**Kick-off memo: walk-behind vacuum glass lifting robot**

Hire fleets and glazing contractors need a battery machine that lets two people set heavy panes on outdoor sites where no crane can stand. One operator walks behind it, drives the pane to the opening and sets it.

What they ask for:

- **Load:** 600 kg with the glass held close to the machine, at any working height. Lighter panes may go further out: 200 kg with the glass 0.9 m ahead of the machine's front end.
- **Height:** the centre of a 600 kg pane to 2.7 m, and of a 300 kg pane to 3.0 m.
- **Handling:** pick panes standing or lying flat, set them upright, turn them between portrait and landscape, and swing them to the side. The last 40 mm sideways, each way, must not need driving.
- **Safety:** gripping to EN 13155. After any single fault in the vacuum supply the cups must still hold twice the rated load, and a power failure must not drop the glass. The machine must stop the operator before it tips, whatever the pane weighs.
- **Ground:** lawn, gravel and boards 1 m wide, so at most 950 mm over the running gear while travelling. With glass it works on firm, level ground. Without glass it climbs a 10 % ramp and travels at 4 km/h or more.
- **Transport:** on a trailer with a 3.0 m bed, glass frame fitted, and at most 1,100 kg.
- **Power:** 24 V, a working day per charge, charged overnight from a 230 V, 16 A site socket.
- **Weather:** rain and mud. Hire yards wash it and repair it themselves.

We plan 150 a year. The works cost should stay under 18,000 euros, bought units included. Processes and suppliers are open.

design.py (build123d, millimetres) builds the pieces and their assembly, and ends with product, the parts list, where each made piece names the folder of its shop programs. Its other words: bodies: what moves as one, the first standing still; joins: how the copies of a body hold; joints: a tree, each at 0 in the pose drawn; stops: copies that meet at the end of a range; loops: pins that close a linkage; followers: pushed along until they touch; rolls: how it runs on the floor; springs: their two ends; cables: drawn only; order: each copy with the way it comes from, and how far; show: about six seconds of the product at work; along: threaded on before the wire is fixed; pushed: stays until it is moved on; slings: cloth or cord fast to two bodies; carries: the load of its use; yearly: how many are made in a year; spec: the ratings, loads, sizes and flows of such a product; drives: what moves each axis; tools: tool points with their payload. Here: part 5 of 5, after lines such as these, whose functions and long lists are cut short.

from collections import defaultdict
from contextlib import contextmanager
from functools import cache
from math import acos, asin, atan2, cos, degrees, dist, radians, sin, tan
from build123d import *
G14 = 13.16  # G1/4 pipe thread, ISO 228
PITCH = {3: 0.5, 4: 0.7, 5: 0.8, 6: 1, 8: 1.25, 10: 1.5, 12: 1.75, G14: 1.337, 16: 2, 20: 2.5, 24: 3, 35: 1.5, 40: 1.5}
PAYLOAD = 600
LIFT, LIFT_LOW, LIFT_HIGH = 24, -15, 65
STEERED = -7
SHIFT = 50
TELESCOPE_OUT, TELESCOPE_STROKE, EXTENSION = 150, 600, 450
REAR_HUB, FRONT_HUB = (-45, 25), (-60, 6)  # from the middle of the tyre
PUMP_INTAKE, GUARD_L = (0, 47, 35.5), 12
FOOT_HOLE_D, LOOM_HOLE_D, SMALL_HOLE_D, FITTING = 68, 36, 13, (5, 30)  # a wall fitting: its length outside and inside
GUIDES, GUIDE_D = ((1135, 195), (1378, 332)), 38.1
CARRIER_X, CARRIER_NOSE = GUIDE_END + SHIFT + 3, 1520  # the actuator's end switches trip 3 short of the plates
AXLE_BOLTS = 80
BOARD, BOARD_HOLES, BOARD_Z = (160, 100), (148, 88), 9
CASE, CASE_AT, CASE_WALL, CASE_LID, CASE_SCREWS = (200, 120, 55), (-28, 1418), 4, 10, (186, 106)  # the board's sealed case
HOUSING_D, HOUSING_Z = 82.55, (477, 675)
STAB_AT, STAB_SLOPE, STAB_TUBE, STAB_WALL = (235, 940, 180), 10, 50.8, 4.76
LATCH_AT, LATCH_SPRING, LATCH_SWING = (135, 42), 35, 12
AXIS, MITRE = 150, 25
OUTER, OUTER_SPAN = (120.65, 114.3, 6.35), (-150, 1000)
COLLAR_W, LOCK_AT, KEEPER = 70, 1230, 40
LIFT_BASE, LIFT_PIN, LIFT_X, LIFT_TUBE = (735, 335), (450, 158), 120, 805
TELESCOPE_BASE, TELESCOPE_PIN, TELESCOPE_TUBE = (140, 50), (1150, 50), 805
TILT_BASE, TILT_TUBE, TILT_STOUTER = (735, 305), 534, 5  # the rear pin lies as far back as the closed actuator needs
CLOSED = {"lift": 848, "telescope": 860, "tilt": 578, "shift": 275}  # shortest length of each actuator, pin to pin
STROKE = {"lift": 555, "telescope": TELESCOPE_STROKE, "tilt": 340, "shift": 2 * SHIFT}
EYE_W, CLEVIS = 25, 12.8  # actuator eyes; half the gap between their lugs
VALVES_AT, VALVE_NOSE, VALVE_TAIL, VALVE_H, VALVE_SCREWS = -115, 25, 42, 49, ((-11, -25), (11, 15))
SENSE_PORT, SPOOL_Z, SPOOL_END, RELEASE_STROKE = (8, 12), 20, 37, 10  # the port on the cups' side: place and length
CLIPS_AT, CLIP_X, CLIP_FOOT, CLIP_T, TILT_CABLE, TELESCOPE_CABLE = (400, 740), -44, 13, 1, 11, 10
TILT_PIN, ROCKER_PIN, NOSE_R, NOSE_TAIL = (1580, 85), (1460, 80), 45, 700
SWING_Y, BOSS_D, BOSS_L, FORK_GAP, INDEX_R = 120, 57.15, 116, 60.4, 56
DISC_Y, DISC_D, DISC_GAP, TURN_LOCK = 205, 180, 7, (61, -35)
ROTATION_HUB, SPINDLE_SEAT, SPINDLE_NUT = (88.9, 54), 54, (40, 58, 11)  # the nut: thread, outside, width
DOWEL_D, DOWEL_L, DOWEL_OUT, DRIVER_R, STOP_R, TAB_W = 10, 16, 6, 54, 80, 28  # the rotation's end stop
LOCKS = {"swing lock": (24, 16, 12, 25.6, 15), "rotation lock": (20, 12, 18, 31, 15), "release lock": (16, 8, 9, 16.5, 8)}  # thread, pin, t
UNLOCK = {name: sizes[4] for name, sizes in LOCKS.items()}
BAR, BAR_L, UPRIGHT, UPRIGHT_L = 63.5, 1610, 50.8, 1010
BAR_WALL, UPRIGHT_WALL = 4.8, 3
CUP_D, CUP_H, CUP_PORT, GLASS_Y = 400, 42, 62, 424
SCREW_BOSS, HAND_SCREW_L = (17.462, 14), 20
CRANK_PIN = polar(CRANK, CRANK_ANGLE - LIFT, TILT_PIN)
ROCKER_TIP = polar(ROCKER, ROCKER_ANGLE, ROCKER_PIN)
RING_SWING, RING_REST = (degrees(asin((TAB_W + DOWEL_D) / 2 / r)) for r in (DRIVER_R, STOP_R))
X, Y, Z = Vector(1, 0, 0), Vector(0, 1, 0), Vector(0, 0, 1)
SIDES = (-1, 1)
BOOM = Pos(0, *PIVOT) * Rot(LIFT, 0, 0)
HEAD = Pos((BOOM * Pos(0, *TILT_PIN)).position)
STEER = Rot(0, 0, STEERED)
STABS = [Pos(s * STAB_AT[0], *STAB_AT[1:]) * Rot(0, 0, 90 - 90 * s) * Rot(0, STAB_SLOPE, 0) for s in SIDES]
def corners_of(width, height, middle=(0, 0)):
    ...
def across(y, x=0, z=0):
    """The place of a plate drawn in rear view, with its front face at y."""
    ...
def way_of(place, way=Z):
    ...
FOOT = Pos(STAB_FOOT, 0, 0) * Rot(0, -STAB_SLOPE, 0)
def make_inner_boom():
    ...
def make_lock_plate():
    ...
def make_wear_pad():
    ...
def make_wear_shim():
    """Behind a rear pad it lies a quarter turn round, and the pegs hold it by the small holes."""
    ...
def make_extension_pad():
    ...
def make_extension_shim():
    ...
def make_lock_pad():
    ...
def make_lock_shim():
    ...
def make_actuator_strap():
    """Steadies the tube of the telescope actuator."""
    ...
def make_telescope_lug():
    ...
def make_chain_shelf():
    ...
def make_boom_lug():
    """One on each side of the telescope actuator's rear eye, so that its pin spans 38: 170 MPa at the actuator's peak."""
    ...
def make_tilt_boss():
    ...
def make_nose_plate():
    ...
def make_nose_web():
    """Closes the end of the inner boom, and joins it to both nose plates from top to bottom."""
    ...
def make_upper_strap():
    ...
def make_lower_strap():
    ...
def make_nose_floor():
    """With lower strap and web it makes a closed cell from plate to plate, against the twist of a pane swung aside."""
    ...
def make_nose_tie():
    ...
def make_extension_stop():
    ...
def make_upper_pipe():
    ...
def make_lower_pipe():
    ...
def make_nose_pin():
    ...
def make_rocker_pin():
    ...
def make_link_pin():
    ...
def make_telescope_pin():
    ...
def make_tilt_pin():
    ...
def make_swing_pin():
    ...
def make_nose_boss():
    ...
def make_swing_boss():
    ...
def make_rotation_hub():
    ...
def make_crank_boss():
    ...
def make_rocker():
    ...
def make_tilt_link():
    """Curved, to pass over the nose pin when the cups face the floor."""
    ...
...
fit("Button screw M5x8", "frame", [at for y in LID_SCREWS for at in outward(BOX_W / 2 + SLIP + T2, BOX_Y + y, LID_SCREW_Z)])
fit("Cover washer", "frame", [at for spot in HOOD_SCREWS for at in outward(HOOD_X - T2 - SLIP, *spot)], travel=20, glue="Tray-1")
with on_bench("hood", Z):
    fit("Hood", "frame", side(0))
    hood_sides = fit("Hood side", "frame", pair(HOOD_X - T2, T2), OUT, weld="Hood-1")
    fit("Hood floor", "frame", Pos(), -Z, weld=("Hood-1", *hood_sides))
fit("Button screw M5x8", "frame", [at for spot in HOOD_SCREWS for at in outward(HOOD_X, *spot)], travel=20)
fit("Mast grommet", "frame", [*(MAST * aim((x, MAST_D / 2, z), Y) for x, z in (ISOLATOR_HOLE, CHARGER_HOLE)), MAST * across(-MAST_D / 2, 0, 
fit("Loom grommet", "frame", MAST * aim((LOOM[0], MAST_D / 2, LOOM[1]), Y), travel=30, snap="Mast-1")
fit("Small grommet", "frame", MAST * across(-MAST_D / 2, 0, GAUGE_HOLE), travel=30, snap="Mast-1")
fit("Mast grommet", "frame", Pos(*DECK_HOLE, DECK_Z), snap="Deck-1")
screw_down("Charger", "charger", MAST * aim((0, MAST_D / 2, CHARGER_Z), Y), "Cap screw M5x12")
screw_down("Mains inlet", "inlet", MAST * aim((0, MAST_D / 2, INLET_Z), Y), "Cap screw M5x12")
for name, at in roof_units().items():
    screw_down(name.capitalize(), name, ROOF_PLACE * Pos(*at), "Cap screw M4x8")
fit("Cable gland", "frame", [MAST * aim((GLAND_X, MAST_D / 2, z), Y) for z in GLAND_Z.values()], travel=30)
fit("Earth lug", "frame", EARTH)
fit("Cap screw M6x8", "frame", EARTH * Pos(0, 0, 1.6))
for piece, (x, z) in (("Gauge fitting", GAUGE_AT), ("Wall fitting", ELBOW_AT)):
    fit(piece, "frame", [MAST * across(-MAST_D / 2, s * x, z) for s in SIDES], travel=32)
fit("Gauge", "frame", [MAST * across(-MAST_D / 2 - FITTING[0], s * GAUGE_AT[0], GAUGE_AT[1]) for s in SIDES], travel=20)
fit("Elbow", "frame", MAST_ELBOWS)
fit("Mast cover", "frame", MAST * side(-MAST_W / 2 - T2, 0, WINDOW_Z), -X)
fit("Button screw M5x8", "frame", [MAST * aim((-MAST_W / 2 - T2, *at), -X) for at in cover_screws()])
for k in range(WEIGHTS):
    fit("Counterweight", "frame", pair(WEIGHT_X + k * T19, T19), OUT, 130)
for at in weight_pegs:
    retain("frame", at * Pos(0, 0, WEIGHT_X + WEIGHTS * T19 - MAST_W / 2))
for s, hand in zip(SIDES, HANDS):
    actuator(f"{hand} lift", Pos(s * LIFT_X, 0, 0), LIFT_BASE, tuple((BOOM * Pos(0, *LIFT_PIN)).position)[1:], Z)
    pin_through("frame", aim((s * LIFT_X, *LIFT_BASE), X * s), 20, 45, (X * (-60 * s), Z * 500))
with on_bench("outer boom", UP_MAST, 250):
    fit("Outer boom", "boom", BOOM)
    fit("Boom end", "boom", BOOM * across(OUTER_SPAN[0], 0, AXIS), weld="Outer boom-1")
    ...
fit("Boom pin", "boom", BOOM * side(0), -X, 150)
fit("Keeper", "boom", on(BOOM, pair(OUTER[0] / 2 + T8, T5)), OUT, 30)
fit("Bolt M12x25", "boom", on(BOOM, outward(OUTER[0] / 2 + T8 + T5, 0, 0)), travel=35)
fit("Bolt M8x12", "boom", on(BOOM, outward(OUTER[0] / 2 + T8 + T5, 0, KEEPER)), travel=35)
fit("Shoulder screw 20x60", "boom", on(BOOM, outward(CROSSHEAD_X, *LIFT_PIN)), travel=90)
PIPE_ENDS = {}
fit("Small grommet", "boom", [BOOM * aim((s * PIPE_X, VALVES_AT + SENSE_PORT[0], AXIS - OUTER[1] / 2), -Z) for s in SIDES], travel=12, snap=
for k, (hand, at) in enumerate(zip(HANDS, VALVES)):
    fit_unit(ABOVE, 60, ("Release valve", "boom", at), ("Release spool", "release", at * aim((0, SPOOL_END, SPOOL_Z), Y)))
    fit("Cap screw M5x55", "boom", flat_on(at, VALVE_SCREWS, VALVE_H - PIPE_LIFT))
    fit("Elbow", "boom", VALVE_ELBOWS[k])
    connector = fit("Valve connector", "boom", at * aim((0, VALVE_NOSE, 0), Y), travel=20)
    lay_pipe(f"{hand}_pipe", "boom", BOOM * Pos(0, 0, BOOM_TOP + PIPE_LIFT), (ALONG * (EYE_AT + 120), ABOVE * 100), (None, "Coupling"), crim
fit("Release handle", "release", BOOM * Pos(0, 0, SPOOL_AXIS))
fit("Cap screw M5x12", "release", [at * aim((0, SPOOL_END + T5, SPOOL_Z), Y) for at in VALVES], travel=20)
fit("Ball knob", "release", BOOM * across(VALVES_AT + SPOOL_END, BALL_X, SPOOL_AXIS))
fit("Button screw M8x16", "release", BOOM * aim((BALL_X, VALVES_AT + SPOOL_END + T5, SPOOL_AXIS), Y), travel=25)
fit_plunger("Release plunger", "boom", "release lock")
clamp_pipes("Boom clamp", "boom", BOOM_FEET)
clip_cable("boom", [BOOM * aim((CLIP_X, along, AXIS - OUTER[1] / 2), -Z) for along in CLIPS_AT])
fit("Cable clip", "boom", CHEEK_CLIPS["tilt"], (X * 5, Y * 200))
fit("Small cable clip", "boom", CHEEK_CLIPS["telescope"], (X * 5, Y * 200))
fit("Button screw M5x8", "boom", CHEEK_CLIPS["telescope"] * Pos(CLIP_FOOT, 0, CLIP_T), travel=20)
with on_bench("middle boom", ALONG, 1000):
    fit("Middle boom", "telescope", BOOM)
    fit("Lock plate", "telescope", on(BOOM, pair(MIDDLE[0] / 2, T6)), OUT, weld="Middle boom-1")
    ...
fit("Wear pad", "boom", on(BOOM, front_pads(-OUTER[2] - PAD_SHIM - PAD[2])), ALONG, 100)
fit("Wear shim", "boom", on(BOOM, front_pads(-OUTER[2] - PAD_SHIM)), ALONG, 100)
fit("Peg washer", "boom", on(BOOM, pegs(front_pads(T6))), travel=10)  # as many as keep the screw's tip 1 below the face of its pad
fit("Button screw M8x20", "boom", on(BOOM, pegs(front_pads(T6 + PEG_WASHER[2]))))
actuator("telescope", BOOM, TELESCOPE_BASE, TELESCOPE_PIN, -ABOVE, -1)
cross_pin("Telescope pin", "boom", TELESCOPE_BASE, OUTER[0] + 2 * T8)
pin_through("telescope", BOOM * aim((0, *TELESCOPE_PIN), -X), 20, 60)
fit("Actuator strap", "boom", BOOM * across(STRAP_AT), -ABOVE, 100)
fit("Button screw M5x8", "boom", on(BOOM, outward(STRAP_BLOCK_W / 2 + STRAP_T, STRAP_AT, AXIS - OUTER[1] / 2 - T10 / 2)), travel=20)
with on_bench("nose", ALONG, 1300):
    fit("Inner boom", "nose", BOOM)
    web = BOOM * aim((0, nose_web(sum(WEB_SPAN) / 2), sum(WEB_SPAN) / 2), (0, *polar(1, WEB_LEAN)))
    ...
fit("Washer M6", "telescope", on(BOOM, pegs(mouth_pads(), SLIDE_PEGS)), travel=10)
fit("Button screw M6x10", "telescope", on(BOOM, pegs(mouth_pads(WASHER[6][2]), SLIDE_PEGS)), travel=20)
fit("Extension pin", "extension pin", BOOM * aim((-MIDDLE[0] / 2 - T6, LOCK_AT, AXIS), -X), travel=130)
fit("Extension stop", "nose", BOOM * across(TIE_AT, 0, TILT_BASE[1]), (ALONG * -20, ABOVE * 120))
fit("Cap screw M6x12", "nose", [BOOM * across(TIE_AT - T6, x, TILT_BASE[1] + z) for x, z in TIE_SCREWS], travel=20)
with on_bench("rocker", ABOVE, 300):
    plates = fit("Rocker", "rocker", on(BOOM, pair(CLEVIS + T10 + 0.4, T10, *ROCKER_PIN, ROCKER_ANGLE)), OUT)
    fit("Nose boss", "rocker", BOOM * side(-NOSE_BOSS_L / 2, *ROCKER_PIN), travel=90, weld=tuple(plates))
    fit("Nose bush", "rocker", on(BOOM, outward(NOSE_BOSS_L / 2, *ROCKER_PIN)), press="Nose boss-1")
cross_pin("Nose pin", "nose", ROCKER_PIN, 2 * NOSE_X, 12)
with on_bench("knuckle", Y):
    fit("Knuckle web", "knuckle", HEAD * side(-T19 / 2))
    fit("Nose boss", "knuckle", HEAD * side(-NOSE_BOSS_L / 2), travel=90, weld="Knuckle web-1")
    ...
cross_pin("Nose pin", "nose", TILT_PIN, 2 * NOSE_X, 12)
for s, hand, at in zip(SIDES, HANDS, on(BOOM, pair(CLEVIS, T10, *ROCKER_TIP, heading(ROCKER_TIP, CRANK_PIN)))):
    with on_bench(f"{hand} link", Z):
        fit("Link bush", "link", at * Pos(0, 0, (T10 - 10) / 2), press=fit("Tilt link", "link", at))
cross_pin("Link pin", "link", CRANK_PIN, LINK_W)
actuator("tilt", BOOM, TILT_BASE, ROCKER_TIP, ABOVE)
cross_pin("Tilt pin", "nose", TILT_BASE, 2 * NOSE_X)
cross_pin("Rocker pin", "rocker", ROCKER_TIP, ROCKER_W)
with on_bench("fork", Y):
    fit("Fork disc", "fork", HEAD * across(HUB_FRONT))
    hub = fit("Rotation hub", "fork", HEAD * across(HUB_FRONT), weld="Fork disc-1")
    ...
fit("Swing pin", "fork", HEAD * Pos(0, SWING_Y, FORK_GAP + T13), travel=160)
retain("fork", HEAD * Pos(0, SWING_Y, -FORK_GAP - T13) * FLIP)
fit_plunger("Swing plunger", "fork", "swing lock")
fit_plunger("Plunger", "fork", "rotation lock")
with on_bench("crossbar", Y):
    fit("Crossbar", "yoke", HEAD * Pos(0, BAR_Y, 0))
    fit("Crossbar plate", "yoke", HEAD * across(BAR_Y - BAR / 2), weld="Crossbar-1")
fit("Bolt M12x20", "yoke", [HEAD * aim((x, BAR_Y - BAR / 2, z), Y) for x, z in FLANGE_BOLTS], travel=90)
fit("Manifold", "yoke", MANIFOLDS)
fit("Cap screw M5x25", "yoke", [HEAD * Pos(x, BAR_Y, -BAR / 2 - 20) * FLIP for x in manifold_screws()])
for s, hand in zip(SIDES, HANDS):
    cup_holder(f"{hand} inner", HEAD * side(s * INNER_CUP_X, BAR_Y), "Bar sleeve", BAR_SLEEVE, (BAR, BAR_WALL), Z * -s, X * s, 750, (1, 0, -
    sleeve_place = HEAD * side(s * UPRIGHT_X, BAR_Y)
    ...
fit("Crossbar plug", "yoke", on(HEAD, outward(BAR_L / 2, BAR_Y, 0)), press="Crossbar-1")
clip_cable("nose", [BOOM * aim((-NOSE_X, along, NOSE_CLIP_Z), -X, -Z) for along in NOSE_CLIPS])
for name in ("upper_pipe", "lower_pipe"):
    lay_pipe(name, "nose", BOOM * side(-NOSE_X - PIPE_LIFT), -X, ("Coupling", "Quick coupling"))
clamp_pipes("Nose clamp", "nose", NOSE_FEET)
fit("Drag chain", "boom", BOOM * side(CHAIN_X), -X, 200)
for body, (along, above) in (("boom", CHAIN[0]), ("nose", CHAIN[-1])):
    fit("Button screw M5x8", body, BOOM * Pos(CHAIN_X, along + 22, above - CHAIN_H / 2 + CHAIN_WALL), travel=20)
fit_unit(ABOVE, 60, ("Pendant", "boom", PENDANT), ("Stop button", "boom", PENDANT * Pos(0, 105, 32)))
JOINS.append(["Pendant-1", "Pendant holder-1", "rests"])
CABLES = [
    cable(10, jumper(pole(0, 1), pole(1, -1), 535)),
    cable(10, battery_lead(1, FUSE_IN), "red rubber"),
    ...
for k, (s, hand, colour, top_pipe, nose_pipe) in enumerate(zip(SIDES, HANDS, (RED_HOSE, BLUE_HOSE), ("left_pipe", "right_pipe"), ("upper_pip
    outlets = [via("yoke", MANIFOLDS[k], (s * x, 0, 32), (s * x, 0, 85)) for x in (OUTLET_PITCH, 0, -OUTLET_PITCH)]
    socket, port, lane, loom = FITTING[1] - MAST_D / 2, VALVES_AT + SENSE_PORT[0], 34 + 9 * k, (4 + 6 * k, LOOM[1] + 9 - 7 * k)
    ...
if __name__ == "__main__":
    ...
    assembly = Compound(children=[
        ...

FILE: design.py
        *[at * make_lock_plate() for at in AT["Lock plate"]],  # Lock plate
        *[at * make_telescope_lug() for at in AT["Telescope lug"]],  # Telescope lug
        *[at * make_wear_shim() for at in AT["Wear shim"]],  # Wear shim
        *[at * make_cap_screw(5, 6, low=True) for at in AT["Pad peg"]],  # Pad peg
        *[at * make_ring(*PEG_WASHER) for at in AT["Peg washer"]],  # Peg washer
        *[at * make_button_screw(8, 20) for at in AT["Button screw M8x20"]],  # Button screw M8x20
        *[at * make_wear_pad() for at in AT["Wear pad"]],  # Wear pad
        *[at * make_boom_lug() for at in AT["Boom lug"]],  # Boom lug
        AT["Telescope actuator drive"][0] * make_actuator_drive(),  # Telescope actuator drive-1
        AT["Telescope actuator tube"][0] * make_actuator_tube(TELESCOPE_TUBE),  # Telescope actuator tube-1
        AT["Telescope actuator rod"][0] * make_actuator_rod(CLOSED["telescope"]),  # Telescope actuator rod-1
        AT["Telescope pin"][0] * make_telescope_pin(),  # Telescope pin-1
        AT["Actuator strap"][0] * make_actuator_strap(),  # Actuator strap-1
        AT["Inner boom"][0] * make_inner_boom(),  # Inner boom-1
        AT["Nose web"][0] * make_nose_web(),  # Nose web-1
        AT["Upper strap"][0] * make_upper_strap(),  # Upper strap-1
        AT["Lower strap"][0] * make_lower_strap(),  # Lower strap-1
        AT["Nose floor"][0] * make_nose_floor(),  # Nose floor-1
        *[at * make_nose_plate() for at in AT["Nose plate"]],  # Nose plate
        *[at * make_tilt_boss() for at in AT["Tilt boss"]],  # Tilt boss
        AT["Nose tie"][0] * make_nose_tie(),  # Nose tie-1
        AT["Chain shelf"][0] * make_chain_shelf(),  # Chain shelf-1
        *[at * make_spring_pin(10) for at in AT["Pad pin"]],  # Pad pin
        *[at * make_extension_pad() for at in AT["Extension pad"]],  # Extension pad
        *[at * make_lock_pad() for at in AT["Lock pad"]],  # Lock pad
        *[at * make_extension_shim() for at in AT["Extension shim"]],  # Extension shim
        *[at * make_lock_shim() for at in AT["Lock shim"]],  # Lock shim
        *[at * make_ring(*WASHER[6]) for at in AT["Washer M6"]],  # Washer M6
        *[at * make_button_screw(6, 10) for at in AT["Button screw M6x10"]],  # Button screw M6x10
        AT["Extension pin"][0] * make_extension_pin(),  # Extension pin-1
        AT["Extension stop"][0] * make_extension_stop(),  # Extension stop-1

        *[at * make_rocker() for at in AT["Rocker"]],  # Rocker
        *[at * make_nose_boss() for at in AT["Nose boss"]],  # Nose boss
        *[at * make_flanged_bush(25, 28, 23.5, 35, 1.5) for at in AT["Nose bush"]],  # Nose bush
        *[at * make_nose_pin() for at in AT["Nose pin"]],  # Nose pin
        AT["Knuckle web"][0] * make_knuckle_web(),  # Knuckle web-1
        AT["Crank boss"][0] * make_crank_boss(),  # Crank boss-1
        AT["Swing boss"][0] * make_swing_boss(),  # Swing boss-1
        *[at * make_knuckle_cheek() for at in AT["Knuckle cheek"]],  # Knuckle cheek
        AT["Index sector"][0] * make_index_sector(),  # Index sector-1
        AT["Crank bush"][0] * make_plain_bush(20, 23, EYE_W),  # Crank bush-1
        *[at * make_tilt_link() for at in AT["Tilt link"]],  # Tilt link
        *[at * make_plain_bush(20, 23, 10) for at in AT["Link bush"]],  # Link bush
        AT["Link pin"][0] * make_link_pin(),  # Link pin-1
        AT["Tilt actuator drive"][0] * make_actuator_drive(),  # Tilt actuator drive-1
        AT["Tilt actuator tube"][0] * make_actuator_tube(TILT_TUBE, 1, TILT_STOUTER),  # Tilt actuator tube-1
        AT["Tilt actuator rod"][0] * make_actuator_rod(CLOSED["tilt"], 1, TILT_STOUTER),  # Tilt actuator rod-1
        AT["Tilt pin"][0] * make_tilt_pin(),  # Tilt pin-1
        AT["Rocker pin"][0] * make_rocker_pin(),  # Rocker pin-1
        AT["Fork disc"][0] * make_fork_disc(),  # Fork disc-1
        AT["Rotation hub"][0] * make_rotation_hub(),  # Rotation hub-1
        *[at * make_fork_plate() for at in AT["Fork plate"]],  # Fork plate
        *[at * make_bearing_cup() for at in AT["Bearing cup"]],  # Bearing cup
        *[at * make_spring_pin(DOWEL_L, DOWEL_D) for at in AT["Stop dowel"]],  # Stop dowel
        AT["Yoke flange"][0] * make_yoke_flange(),  # Yoke flange-1
        AT["Spindle"][0] * make_spindle(),  # Spindle-1
        AT["Stop ring"][0] * make_stop_ring(),  # Stop ring-1
        *[at * make_bearing_cone() for at in AT["Bearing cone"]],  # Bearing cone
        AT["Spindle nut"][0] * make_shaft_nut(*SPINDLE_NUT),  # Spindle nut-1
        AT["Swing pin"][0] * make_swing_pin(),  # Swing pin-1
        AT["Swing plunger body"][0] * make_plunger_body("swing lock"),  # Swing plunger body-1
        AT["Swing plunger pin"][0] * make_plunger_pin("swing lock"),  # Swing plunger pin-1
        AT["Plunger body"][0] * make_plunger_body("rotation lock"),  # Plunger body-1
        AT["Plunger pin"][0] * make_plunger_pin("rotation lock"),  # Plunger pin-1
        AT["Crossbar"][0] * make_crossbar(),  # Crossbar-1
        AT["Crossbar plate"][0] * make_crossbar_plate(),  # Crossbar plate-1
        *[at * make_bolt(12, 20) for at in AT["Bolt M12x20"]],  # Bolt M12x20
        *[at * make_manifold() for at in AT["Manifold"]],  # Manifold
        *[at * make_cap_screw(5, 25) for at in AT["Cap screw M5x25"]],  # Cap screw M5x25
        *[at * make_bar_sleeve() for at in AT["Bar sleeve"]],  # Bar sleeve
        *[at * make_screw_boss() for at in AT["Screw boss"]],  # Screw boss
        *[at * make_stem_boss() for at in AT["Stem boss"]],  # Stem boss
        *[at * make_cup_spring() for at in AT["Cup spring"]],  # Cup spring
        *[at * make_long_stem() for at in AT["Long stem"]],  # Long stem
        *[at * make_hand_screw() for at in AT["Hand screw"]],  # Hand screw
        *[at * make_upright() for at in AT["Upright"]],  # Upright
        *[at * make_cup_sleeve() for at in AT["Cup sleeve"]],  # Cup sleeve
        *[at * make_cup_stem() for at in AT["Cup stem"]],  # Cup stem
        *[at * make_cup_plate(CUP_D) for at in AT["Cup plate"]],  # Cup plate
        *[at * make_cup_seal(CUP_D) for at in AT["Cup seal"]],  # Cup seal
        *[at * make_tube_plug(UPRIGHT, UPRIGHT_WALL) for at in AT["Upright plug"]],  # Upright plug
        *[at * make_spring_pin(60) for at in AT["Upright stop"]],  # Upright stop
        *[at * make_spring_pin(75) for at in AT["Crossbar stop"]],  # Crossbar stop
        *[at * make_tube_plug(BAR, BAR_WALL) for at in AT["Crossbar plug"]],  # Crossbar plug
        AT["Upper pipe"][0] * make_upper_pipe(),  # Upper pipe-1
        AT["Lower pipe"][0] * make_lower_pipe(),  # Lower pipe-1
        *[at * make_pipe_clamp() for at in AT["Nose clamp"]],  # Nose clamp
        AT["Drag chain"][0] * make_drag_chain(),  # Drag chain-1
        AT["Pendant"][0] * make_pendant(),  # Pendant-1
        AT["Stop button"][0] * make_stop_button(),  # Stop button-1
    ])


# ---------------------------------------------------------------- The product

ORANGE, RED, ZINC = "#f4610e paint", "#d0101c paint", "zinc steel"
S355, SHEET, PIN_STEEL, ACETAL, STAINLESS = "structural steel S355", "mild steel S235", "alloy steel 42CrMo4", "acetal (POM)", "stainless steel 304"


def made(material, finish, names):
    return {name: {"folder": name.lower().replace(" ", "_"), "material": material, "finish": finish} for name in names.split(", ")}


def bought(name, finish, grams, material=None, threads=None, **more):
    return {"bought": name, "finish": finish, "grams": grams, **({"material": material} if material else {}), **({"threads": threads} if threads else {}), **more}


def thread(d, start, end, male=False, pitch=None):
    on_axis = lambda at: list(at) if isinstance(at, tuple) else [0, 0, at]
    return {"male": male, "d": d, "pitch": pitch or PITCH[d], "from": on_axis(start), "to": on_axis(end)}


def standard_parts():
    parts = {}
    for name in AT:
        kind, _, size = name.rpartition(" ")
        if kind in STANDARDS:
            parts[name] = {"bought": f"{STANDARDS[kind]} {size}", "finish": ZINC}
        elif kind == "Wide washer":
            parts[name] = {"bought": "thick washer {}x{}x{}".format(*WIDE_WASHER[int(size[1:])]), "finish": ZINC, "material": "steel"}
        elif kind == "Shoulder screw":
            d, length = map(int, size.split("x"))
            parts[name] = {"bought": f"shoulder screw ISO 7379 {size}, 12.9, black zinc flake", "finish": "black paint", "material": PIN_STEEL,
                           "threads": [thread(SHOULDER[d][0], -length, -length - SHOULDER[d][1], True)]}
    return parts


def actuator_parts(kind, rating, grams):
    name = f"linear actuator 24 V {rating}, IP66, with load brake, Hall pulses and end switches"
    return {f"{kind} actuator {part}": bought(name, finish, mass) for part, finish, mass in zip(("drive", "tube", "rod"), ("black paint", "aluminium", "stainless steel"), grams)}


def plunger_parts(piece, name, pitch, kind, grams):
    d, pin, threaded, *_ = LOCKS[name]
    unit = f"spring index plunger M{d}x{pitch} {kind} rest position, hardened pin {pin}"
    return {f"{piece} body": bought(unit, ZINC, grams, "steel", [thread(d, 0, -threaded, True, pitch)]), f"{piece} pin": bought(unit, "black plastic", grams, "steel")}


STANDARDS = {"Bolt": "ISO4017", "Cap screw": "ISO4762", "Button screw": "ISO7380", "Lock nut": "ISO7040", "Washer": "ISO7089"}
TRANSAXLE = "transaxle motor 24 V 1500 W, 32:1, with differential, spring-applied brake and Hall encoder"
TILLER = "tiller head 24 V with throttle, belly switch and display"
WHEEL = "wheel with turf tyre 16.5x6.50-8, 10 ply, 900 kg at walking pace"
WHEEL_BEARING = "sealed ball bearing 6205-2RS"
TAPER_BEARING = "sealed taper roller bearing 32009"
BUSH = "maintenance-free PTFE-lined bronze plain bearing"
RELEASE = "slide valve 3/2 for vacuum, with a gauge port on its outlet"
SEALED_CASE = "flanged enclosure base 200x120, IP66, with brass inserts and a membrane entry plate for 16 cables"
SEALED_LID = "enclosure lid 200x120, IP66, with gasket"
PIECES = {
    **made(S355, ORANGE, "Floor, Rail, Deck, Bulkhead, Axle arm, Pivot boss, Mast, Mast head, Mast cap, Tail beam, Tail plate, Steering housing, "
           "Weight peg, Lift beam, Lift lug, Shift lug, Arm lug, Box rail, Upper leaf, Lower leaf, Carrier plate, Tiller boss, Tiller plate, "
           "Tiller flange, Stabiliser arm, Arm boss, Foot nut, Arm end, Roller axle, Latch, Latch lug, Stop post, Outer boom, Middle boom, Inner boom, Boom end, "
           "Cheek, Collar side, Collar strap, Lock plate, Telescope lug, Crosshead boss, Crosshead web, Lifting eye, Nose plate, Nose tie, "
           "Nose web, Upper strap, Lower strap, Nose floor, Boom lug, Tilt boss, Extension stop, Steering stop, Release bracket"),
    **made(SHEET, ORANGE, "Pump hatch, Filter hatch, Tank hatch, Beam cap, Charger roof, Box wall, Box floor, Box front, Box lid, Battery post, Battery strap, Tray, Hood, "
           "Hood side, Hood floor, Mudguard, Bumper, Switch bracket, Switch plate, Crosshead hood, Clamp foot, Chain tray, Chain shelf, Pendant holder, "
           "Holder end, Holder stay, Left pipe, Right pipe, Switch gusset, Strap block"),
    **made(SHEET, RED, "Counterweight"),
    **made(SHEET, ZINC, "Mast cover, Keeper, Upper pipe, Lower pipe, Hub spacer, Hub collar, Spring seat, Spring plate, Actuator strap, Release handle"),
    **made(S355, ZINC, "Front hub, Rear hub, Nose boss, Crank boss, Rocker, Tilt link, Knuckle web, Index sector, Fork plate, Fork disc, Yoke flange, Spindle, "
           "Crossbar, Crossbar plate, Upright, Bar sleeve, Cup sleeve, Screw boss, Stem boss, Swing boss, Rotation hub, Knuckle cheek, Stop ring, Kingpin, Rear axle, Guide boss"),
    **made(PIN_STEEL, ZINC, "Boom pin, Nose pin, Rocker pin, Link pin, Telescope pin, Tilt pin, Swing pin, Cup stem, Long stem"),
    **made("hardened shaft steel", "chrome", "Guide shaft"),
    **made(ACETAL, "#ece6d0 plastic", "Roller, Wear pad"),
    **made(ACETAL, "#ece6d0 plastic", "Extension pad, Lock pad"),  # the PTFE-filled bearing grade
    **made(STAINLESS, "stainless steel", "Cup spring, Latch spring, Wear shim, Extension shim, Lock shim"),
    **made("spring steel", "black paint", "Tail spring"),
    **made("FR4", "green", "Control board"),
    **standard_parts(),
    **actuator_parts("Lift", "25 A, 24 kN, stroke 555", (4800, 3400, 2800)),
    **actuator_parts("Telescope", "20 A, 16 kN, stroke 600", (4200, 3300, 2700)),
    **actuator_parts("Tilt", "25 A, 35 kN, stroke 340", (5400, 2700, 2400)),
    **actuator_parts("Shift", "5 A, 4 kN, stroke 100", (1200, 400, 300)),
    **plunger_parts("Swing plunger", "swing lock", 2, "with", 130),
    **plunger_parts("Plunger", "rotation lock", 1.5, "with", 80),
    **plunger_parts("Release plunger", "release lock", 1.5, "without", 35),
    "Transaxle": bought(TRANSAXLE, "aluminium", 29000, threads=[thread(10, (s * CARRIER_X, *at), (s * (CARRIER_X - 14), *at)) for s in SIDES for at in corners_of(AXLE_BOLTS, AXLE_BOLTS)]),
    "Half shaft": bought(TRANSAXLE, "steel", 1050, PIN_STEEL, [thread(12, FRONT_HUB[1] - 1, FRONT_HUB[1] - 34)]),
    "Key": bought("parallel key DIN 6885 A 8x7x50", "steel", 21, "steel C45"),
    "Rim": bought(WHEEL, "#c4c6c8 paint", 2700, SHEET),
    "Tyre": bought(WHEEL, "black rubber", 6000, "rubber NR"),
    "Wheel bearing outer": bought(WHEEL_BEARING, "steel", 70, "bearing steel 100Cr6"),
    "Wheel bearing inner": bought(WHEEL_BEARING, "steel", 60, "bearing steel 100Cr6"),
    "Bearing cup": bought(TAPER_BEARING, "steel", 120, "bearing steel 100Cr6"),
    "Bearing cone": bought(TAPER_BEARING, "steel", 220, "bearing steel 100Cr6"),
    "Spindle nut": bought("self-locking shaft nut KMK 8, M40x1.5", ZINC, 110, "steel", [thread(40, 0, 11)]),
    "Stop dowel": bought("spring pin ISO 8752 10x16", "stainless steel", 6, "stainless spring steel 301"),
    "Kingpin nut": bought("self-locking shaft nut KMK 7, M35x1.5", ZINC, 80, "steel", [thread(35, 0, 11)]),
    "Pad peg": bought("low head cap screw DIN 7984 M5x6", ZINC, 2, "steel", [thread(5, 0, -6, True)]),
    "Peg washer": bought("washer {}x{}x{}".format(*PEG_WASHER), ZINC, 2, "steel"),
    "Jam nut": {"bought": "ISO4035 M16", "finish": ZINC},
    "Clinch nut": {"bought": "CLINCH M5", "finish": ZINC},
    "Striker nut": {"bought": "ISO4032 M12", "finish": ZINC},
    "Guide bush": bought("flanged self-lubricating bronze plain bearing with graphite plugs, 1.5 x 1.75 x 1.5 inch", "bronze", 150, "phosphor bronze"),
    "Kingpin bush": bought(f"flanged {BUSH} 40x44x26", "bronze", 68, "phosphor bronze"),
    "Pivot bush": bought(f"flanged {BUSH} 30x34x30", "bronze", 62, "phosphor bronze"),
    "Nose bush": bought(f"flanged {BUSH} 25x28x25", "bronze", 35, "phosphor bronze"),
    "Crank bush": bought(f"{BUSH} 20x23x25", "bronze", 22, "phosphor bronze"),
    "Link bush": bought(f"{BUSH} 20x23x10", "bronze", 8, "phosphor bronze"),
    "Screw foot": bought("levelling foot M16x250", ZINC, 480, "steel", [thread(16, 16, 250, True)]),
    "Foot knob": bought("star knob DIN 6336 63 M16", "black plastic", 70, "PA6-GF30", [thread(16, 0, 20)]),
    "Hand screw": bought("star knob screw DIN 6336 50 M10x25 with dog point", "black plastic", 45, "steel", [thread(10, 0, -HAND_SCREW_L, True)]),
    "Upright stop": bought("spring pin ISO 8752 6x60", "stainless steel", 8, "stainless spring steel 301"),
    "Crossbar stop": bought("spring pin ISO 8752 6x75", "stainless steel", 10, "stainless spring steel 301"),
    "Pad pin": bought("spring pin ISO 8752 6x10", "stainless steel", 1.4, "stainless spring steel 301"),
    "Ball knob": bought("ball knob DIN 319 32 M8", "black plastic", 22, "PA6-GF30", [thread(8, 0, 14)]),
    "Extension pin": bought("ball lock pin 16x110", "stainless steel", 230, "stainless steel 420"),
    "Crossbar plug": bought("ribbed tube plug 63.5 square", "black plastic", 22, "LDPE"),
    "Upright plug": bought("ribbed tube plug 50.8 square", "black plastic", 15, "LDPE"),
    **{f"{name} grommet": bought(f"grommet for a {hole} hole in 6 plate", "black rubber", 3, "rubber EPDM") for name, hole in (("Mast", 25), ("Loom", LOOM_HOLE_D), ("Small", SMALL_HOLE_D))},
    "Box grommet": bought("grommet for a 25 hole in 3 sheet", "black rubber", 2, "rubber EPDM"),
    "Board case": bought(SEALED_CASE, "grey plastic", 210, "ABS", [thread(d, (*at, top), (*at, top - depth))
                         for d, screws, top, depth in ((3, BOARD_HOLES, BOARD_Z, 6), (4, CASE_SCREWS, CASE[2] - CASE_LID, 10)) for at in corners_of(*screws)]),
    "Cable entry": bought(SEALED_CASE, "black rubber", 35, "rubber EPDM"),
    "Case lid": bought(SEALED_LID, "grey plastic", 100, "ABS"),
    "Case gasket": bought(SEALED_LID, "black rubber", 3, "rubber EPDM"),
    "Tiller head": bought(TILLER, "#26282a plastic", 1500, "PA6-GF30", [thread(8, (0, 0, s * 22), (0, -16, s * 22)) for s in SIDES]),
    "Throttle": bought(TILLER, "#f4700e plastic", 40, "PA6-GF30"),
    "Tiller key": bought(TILLER, "#f4700e plastic", 8, "PA6-GF30"),
    "Belly button": bought(TILLER, "#b0101c plastic", 80, "PA6-GF30"),
    "Tiller display": bought(TILLER, "grey plastic", 40, "ABS"),
    "Pendant": bought("pendant control 24 V with emergency stop switch", "#b8b4a4 plastic", 600, "ABS"),
    "Stop button": bought("pendant control 24 V with emergency stop switch", "red plastic", 20, "ABS"),
    "Overload switch": bought("precision plunger limit switch 24 V, IP67, with two contacts", "#222a3c plastic", 200),
    "Battery": bought("sealed lead-acid battery 12 V 100 Ah", "dark grey plastic", 30000, "ABS"),
    "Charger": bought("sealed battery charger 24 V 15 A, class II, fused", "#1e5c9c paint", 2200, "aluminium A380"),
    "Mains inlet": bought("CEE inlet 16 A, IP44", "#1e5cb4 plastic", 180, "PA6 V0"),
    "Isolator": bought("battery isolator key switch 24 V 250 A", "red plastic", 220),
    "Main fuse": bought("slow fuse 175 A in holder", "black plastic", 120),
    "Fuse block": bought("holder with two blade fuses, 10 A and 25 A", "black plastic", 50),
    "Distribution block": bought("insulated distribution block 250 A, two terminals of 35 mm2 and eight of 10 mm2", "grey plastic", 190),
    "Earth lug": bought("ring terminal M6 with toothed washer", "tin", 1, "copper"),
    "Cable clip": bought(f"lined P-clip for an {TILT_CABLE} cable", "black plastic", 3, "steel"),
    "Small cable clip": bought(f"lined P-clip for a {TELESCOPE_CABLE} cable", "black plastic", 3, "steel"),
    "Cable gland": bought("cable gland M20x1.5 with strain relief, IP68, for cables of 7 to 13", "nickel", 35, "brass CW617N", [thread(20, 0, -8, True, 1.5)]),
    "Cover washer": bought("self-adhesive rubber washer 5.3x12x1.2", "black rubber", 0.15, "rubber EPDM"),
    "Bumper shim": bought("shim washer 8.2x20x1", ZINC, 2, "steel"),
    "Battery pad": bought("self-adhesive rubber pad 40x30x5", "black rubber", 7, "rubber EPDM"),
    **{name: bought(f"bulkhead fitting M20x1.5, G1/4 to push-in {hose}", "nickel", 50, "brass CW617N", [thread(20, 0, -10, True, 1.5), thread(G14, FITTING[0], FITTING[0] - 13)])
       for name, hose in (("Wall fitting", 8), ("Gauge fitting", 6))},
    **{f"{name} grommet": bought("edge grommet strip, cut to length", "black rubber", 15, "rubber EPDM") for name in ("Belly", "Tray", "Foot")},
    "Contactor": bought("main contactor 24 V 250 A", "black plastic", 430),
    "Traction controller": bought("traction controller 24 V 250 A with brake output", "black paint", 700, "aluminium A380"),
    "Actuator driver": bought("reversing motor driver 24 V 40 A, CAN, with Hall input, stop input and fuse", "aluminium", 180, "aluminium 6063-T6"),
    "Horn": bought("self-powered horn 24 V 3 W with backup cell", "black plastic", 130),
    "Beacon": bought("LED beacon 24 V 3 W", "#ffa010 plastic", 90),
    "Vacuum pump": bought("diaphragm vacuum pump 24 V 40 W", "dark grey paint", 1300, "aluminium A380", [thread(G14, PUMP_INTAKE, tuple(Vector(PUMP_INTAKE) - Y * 12))]),
    "Water guard": bought("water trap with hydrophobic membrane, G1/4", "white plastic", 14, "PP", [thread(G14, 0, -9, True)]),
    "Vacuum tank": bought("vacuum reserve tank 0.7 l", "aluminium", 450, "aluminium 5052-H32"),
    "Valve block": bought("vacuum filter block with check valve and switch 24 V 8 A, -75 to -80 kPa", "brass", 380),
    "Gauge": bought("vacuum gauge 50, G1/4, with 0.5 to 4.5 V transmitter", "stainless steel", 130, "stainless steel 304", [thread(G14, 0, -11, True)]),
    "Elbow": bought("swivel elbow G1/4 with hose ferrule", "nickel", 55, "brass CW617N", [thread(G14, 0, -9, True)]),
    "Coupling": bought("compression coupling, 3/8 pipe to hose", "nickel", 55, "brass CW617N"),
    "Quick coupling": bought("quick coupling for vacuum, 3/8 compression to hose", "brass", 110, "brass CW617N"),
    "Valve connector": bought("long male connector, G1/4 to 3/8 compression", "nickel", 65, "brass CW617N", [thread(G14, 0, -10, True)]),
    "Release valve": bought(RELEASE, "aluminium", 240, "aluminium 6061-T6", [thread(G14, (0, -VALVE_TAIL, 0), (0, 12 - VALVE_TAIL, 0)), thread(G14, (0, VALVE_NOSE, 0), (0, VALVE_NOSE - 12, 0))]),
    "Release spool": bought(RELEASE, "stainless steel", 20, "stainless steel 304", [thread(5, 0, -10)]),

    "Manifold": bought("vacuum manifold, three push-in outlets", "aluminium", 110, "aluminium 6061-T6"),
    "Boom clamp": bought("twin pipe clamp 3/8, painted", ORANGE, 35, "aluminium 6063-T6"),
    "Nose clamp": bought("twin pipe clamp 3/8", "aluminium", 35, "aluminium 6063-T6"),
    "Drag chain": bought("drag chain 36x24, pitch 30, with end brackets", "black plastic", 440, "PA6-GF30"),
    "Cup plate": bought(f"suction cup {CUP_D}", "aluminium", 2900, "aluminium 6061-T6", [thread(16, 0, 23), thread(G14, (CUP_PORT, 0, 12), (CUP_PORT, 0, 28))]),
    "Cup seal": bought(f"suction cup {CUP_D}", "black rubber", 1300, "rubber EPDM"),
}
for stem_name in ("Cup stem", "Long stem"):
    PIECES[stem_name]["threads"] = [thread(16, 4, 20, True)]
PIECES["Foot nut"]["threads"] = [thread(16, 30, 66)]


def joint(name, kind, parent, where, axis, span=None, moves=None, **more):
    return {"name": name, "type": kind, "on": parent, "moves": moves or name, "at": list(where.position), "axis": list(axis), **({"range": span} if span else {}), **more}


def actuator_joints(name, parent, base, pin, axis):
    """The case swings on its rear eye, and the rod runs in the case."""
    line, closed, stroke = pin.position - base.position, CLOSED[name.split()[-1]], STROKE[name.split()[-1]]
    return [joint(f"{name} case", "hinge", parent, base, axis),
            joint(f"{name} rod", "slide", f"{name} case", pin, line.normalized(), [closed - line.length, closed + stroke - line.length])]


def drive(name, by, rated, peak, speed):
    return {"joint": name, "by": by, "rated": rated, "peak": peak, "speed": speed, "brake": True}


LIFT_PINS = [BOOM * Pos(s * LIFT_X, *LIFT_PIN) for s in SIDES]
JOINTS = [
    joint("side shift", "slide", "axle", Pos(0, *GUIDES[0]), X, [-SHIFT, SHIFT], "frame"),
    joint("lift", "hinge", "frame", BOOM, X, [LIFT_LOW - LIFT, LIFT_HIGH - LIFT], "boom"),
    joint("telescope", "slide", "boom", BOOM * Pos(0, OUTER_SPAN[1], AXIS), ALONG, [-TELESCOPE_OUT, TELESCOPE_STROKE - TELESCOPE_OUT]),
    joint("extension pin", "slide", "telescope", AT["Extension pin"][0], -X, [0, 130], loose=True),  # its balls hold it until its button is pressed
    joint("extension", "slide", "telescope", BOOM * Pos(0, LOCK_AT, AXIS), ALONG, [0, EXTENSION + 1], "nose", after={"extension pin": 130},
          holds_by=["Extension pin-1", "Inner boom-1"]),
    joint("tilt", "hinge", "nose", HEAD, X, [-90, 90], "knuckle"),
    joint("rocker", "hinge", "nose", BOOM * Pos(0, *ROCKER_PIN), X),
    joint("link", "hinge", "rocker", BOOM * Pos(0, *ROCKER_TIP), X),
    joint("swing", "hinge", "knuckle", HEAD * Pos(0, SWING_Y, 0), Z, [-90, 90], "fork", after={"swing lock": UNLOCK["swing lock"]},
          holds_by=["Swing plunger pin-1", "Index sector-1"]),
    joint("rotation", "hinge", "fork", HEAD * Pos(0, DISC_Y, 0), Y, [-180, 180], "yoke", after={"rotation lock": UNLOCK["rotation lock"]},
          holds_by=["Plunger pin-1", "Yoke flange-1"]),
    joint("stop ring", "hinge", "fork", HEAD * Pos(0, DISC_Y, 0), Y, [0, 2 * RING_SWING]),
    joint("release", "slide", "boom", AT["Release spool"][0], ALONG, [-RELEASE_STROKE, 0], after={"release lock": UNLOCK["release lock"]},
          holds_by=["Release plunger pin-1", "Release handle-1"]),
    *(joint(name, "slide", parent, at, way_of(at), [0, UNLOCK[name]]) for (name, at), parent in zip(PLUNGERS.items(), ("fork", "fork", "boom"))),
    joint("steering", "hinge", "frame", Pos(0, 0, HOUSING_Z[0]), Z, [-90 - STEERED, 90 - STEERED], holds_by="hand"),
    *actuator_joints("shift", "frame", *SHIFT_PINS, Z),
    *actuator_joints("telescope", "boom", BOOM * Pos(0, *TELESCOPE_BASE), BOOM * Pos(0, *TELESCOPE_PIN), X),
    *actuator_joints("tilt", "nose", BOOM * Pos(0, *TILT_BASE), BOOM * Pos(0, *ROCKER_TIP), X),
]
for k, (hand, stabiliser) in enumerate(zip(HANDS, STABS)):
    JOINTS += [
        *actuator_joints(f"{hand} lift", "frame", Pos(SIDES[k] * LIFT_X, *LIFT_BASE), LIFT_PINS[k], X),
        joint(f"{hand} front wheel", "hinge", "axle", FRONT_WHEELS[k], X),
        joint(f"{hand} rear wheel", "hinge", "steering", REAR_WHEELS[k], way_of(STEER, X)),
        joint(f"{hand} stabiliser", "hinge", "frame", stabiliser, way_of(stabiliser) * -SIDES[k], [0, 90], after={f"{hand} latch": LATCH_SWING},
              holds_by=[f"Latch-{k + 1}", f"Upper leaf-{k + 1}"]),
        joint(f"{hand} latch", "hinge", f"{hand} stabiliser", stabiliser * across(0, *LATCH_AT), way_of(stabiliser, Y), [0, LATCH_SWING]),
        joint(f"{hand} foot", "screw", f"{hand} stabiliser", stabiliser * FOOT, Z, [-2160, 6660], pitch=PITCH[16]),  # down to level floor; on lower ground it goes 90 further, to its jam nut
        *(joint(f"{hand} {which} roller", "hinge", f"{hand} stabiliser", AT["Roller"][2 * k + n], way_of(stabiliser, X)) for n, which in enumerate(("inner", "outer"))),
    ]

product = {
    "name": "Vacuum glazing robot, 600 kg, outdoor high-lift",
    "yearly": 150,
    "pieces": PIECES,
    "bodies": BODIES,
    "joins": JOINS,
    "joints": JOINTS,
    "followers": [{"joint": "stop ring", "between": ["Stop ring-1", "Stop dowel-3"], "pushed": True}],
    "stops": [{"joint": "rotation", "at": end, "between": ["Stop ring-1", f"Stop dowel-{k}"]} for k, end in ((1, 180), (2, -180))],
    "slings": [["Drag chain-1", "boom", "nose"]],  # fast to both, it rolls over itself as the boom runs out
    "loops": [
        *({"between": [f"{hand} lift rod", "boom"], "at": list(at.position), "axis": list(X)} for hand, at in zip(HANDS, LIFT_PINS)),
        {"between": ["shift rod", "axle"], "at": list(SHIFT_PINS[1].position), "axis": list(Z)},
        *({"between": bodies, "at": list((BOOM * Pos(0, *at)).position), "axis": list(X)}
          for bodies, at in ((["telescope rod", "telescope"], TELESCOPE_PIN), (["tilt rod", "rocker"], ROCKER_TIP), (["link", "knuckle"], CRANK_PIN))),
    ],
    "drives": [
        drive("side shift", ["Shift actuator drive-1", "Shift actuator rod-1"], 4000, 6000, 8),
        drive("lift", ["Lift actuator drive-1", "Lift actuator rod-1"], 19700, 25600, 1),
        # The pane asks 14.2 kN with the friction of the pads at full stroke, and 15.9 with the hand extension out
        drive("telescope", ["Telescope actuator drive-1", "Telescope actuator rod-1"], 16000, 20800, 8),
        drive("tilt", ["Tilt actuator drive-1", "Tilt actuator rod-1"], 3180, 4130, 2.3),
        # 5 km/h unladen, at 80 and 230 A; one motor drives both wheels through the differential, and each is listed with half its torque
        *(drive(f"{hand} front wheel", ["Transaxle-1", f"Half shaft-{k + 1}"], 105, 300, 370) for k, hand in enumerate(HANDS)),
    ],
    # The load with the boom drawn in, at any angle; further out the overload switch holds it to the load chart
    "tools": [{"on": "Crossbar-1", "at": list((HEAD * Pos(0, GLASS_Y, 0)).position), "payload_kg": PAYLOAD}],
    "rolls": {"along": [0, 1, 0], "wheels": [[f"{hand} {end} wheel", f"Tyre-{2 * n + k + 1}"] for n, end in enumerate(("front", "rear")) for k, hand in enumerate(HANDS)]},
    "springs": [{"copy": f"Latch spring-{k + 1}", "from": [f"{hand} stabiliser", list(at.position)],
                 "to": [f"{hand} latch", list((at * Pos(0, 0, LATCH_AT[1] + 3 - STAB_TUBE / 2)).position)]} for k, (hand, at) in enumerate(zip(HANDS, AT["Latch spring"]))],
    "cables": CABLES,
    "order": STEPS[0],
    "show": [
        {"move": {"lift": -22, "telescope": -150, "tilt": 22, "roll": -400}, "seconds": 1.5},
        {"move": {"lift": 25, "telescope": 400, "tilt": 65}, "seconds": 2},
        {"move": {"lift": 5, "tilt": -5, "telescope": 200, "rotation lock": UNLOCK["rotation lock"], "swing lock": UNLOCK["swing lock"]}, "seconds": 1.5},
        {"move": {"rotation": 90, "swing": 20, "steering": 40}, "seconds": 1.5},
        {"move": {"rotation": 0, "swing": 0, "steering": 0, "side shift": 50}, "seconds": 1.5},
        {"move": {"lift": 0, "tilt": 0, "telescope": 0, "side shift": 0, "roll": 0, "rotation lock": 0, "swing lock": 0}, "seconds": 1.5},
    ],
    "carries": [{"on": [f"Cup plate-{k}" for k in range(1, 7)], "newtons": 9.81 * PAYLOAD}],
    "spec": {
        "grams": 950000,
        "volts": 24,
        "flows": [{"of": "air", "bar": 0.8, "in": list((VALVE_ELBOWS[k] * Pos(38, 0, 15)).position), "out": list((PIPE_ENDS[f"{hand}_pipe"][1] * Pos(0, 0, 28)).position),
                   "open": {"release": 0}, "shut": {"release": -RELEASE_STROKE}, "bore": 5} for k, hand in enumerate(HANDS)],
    },
}
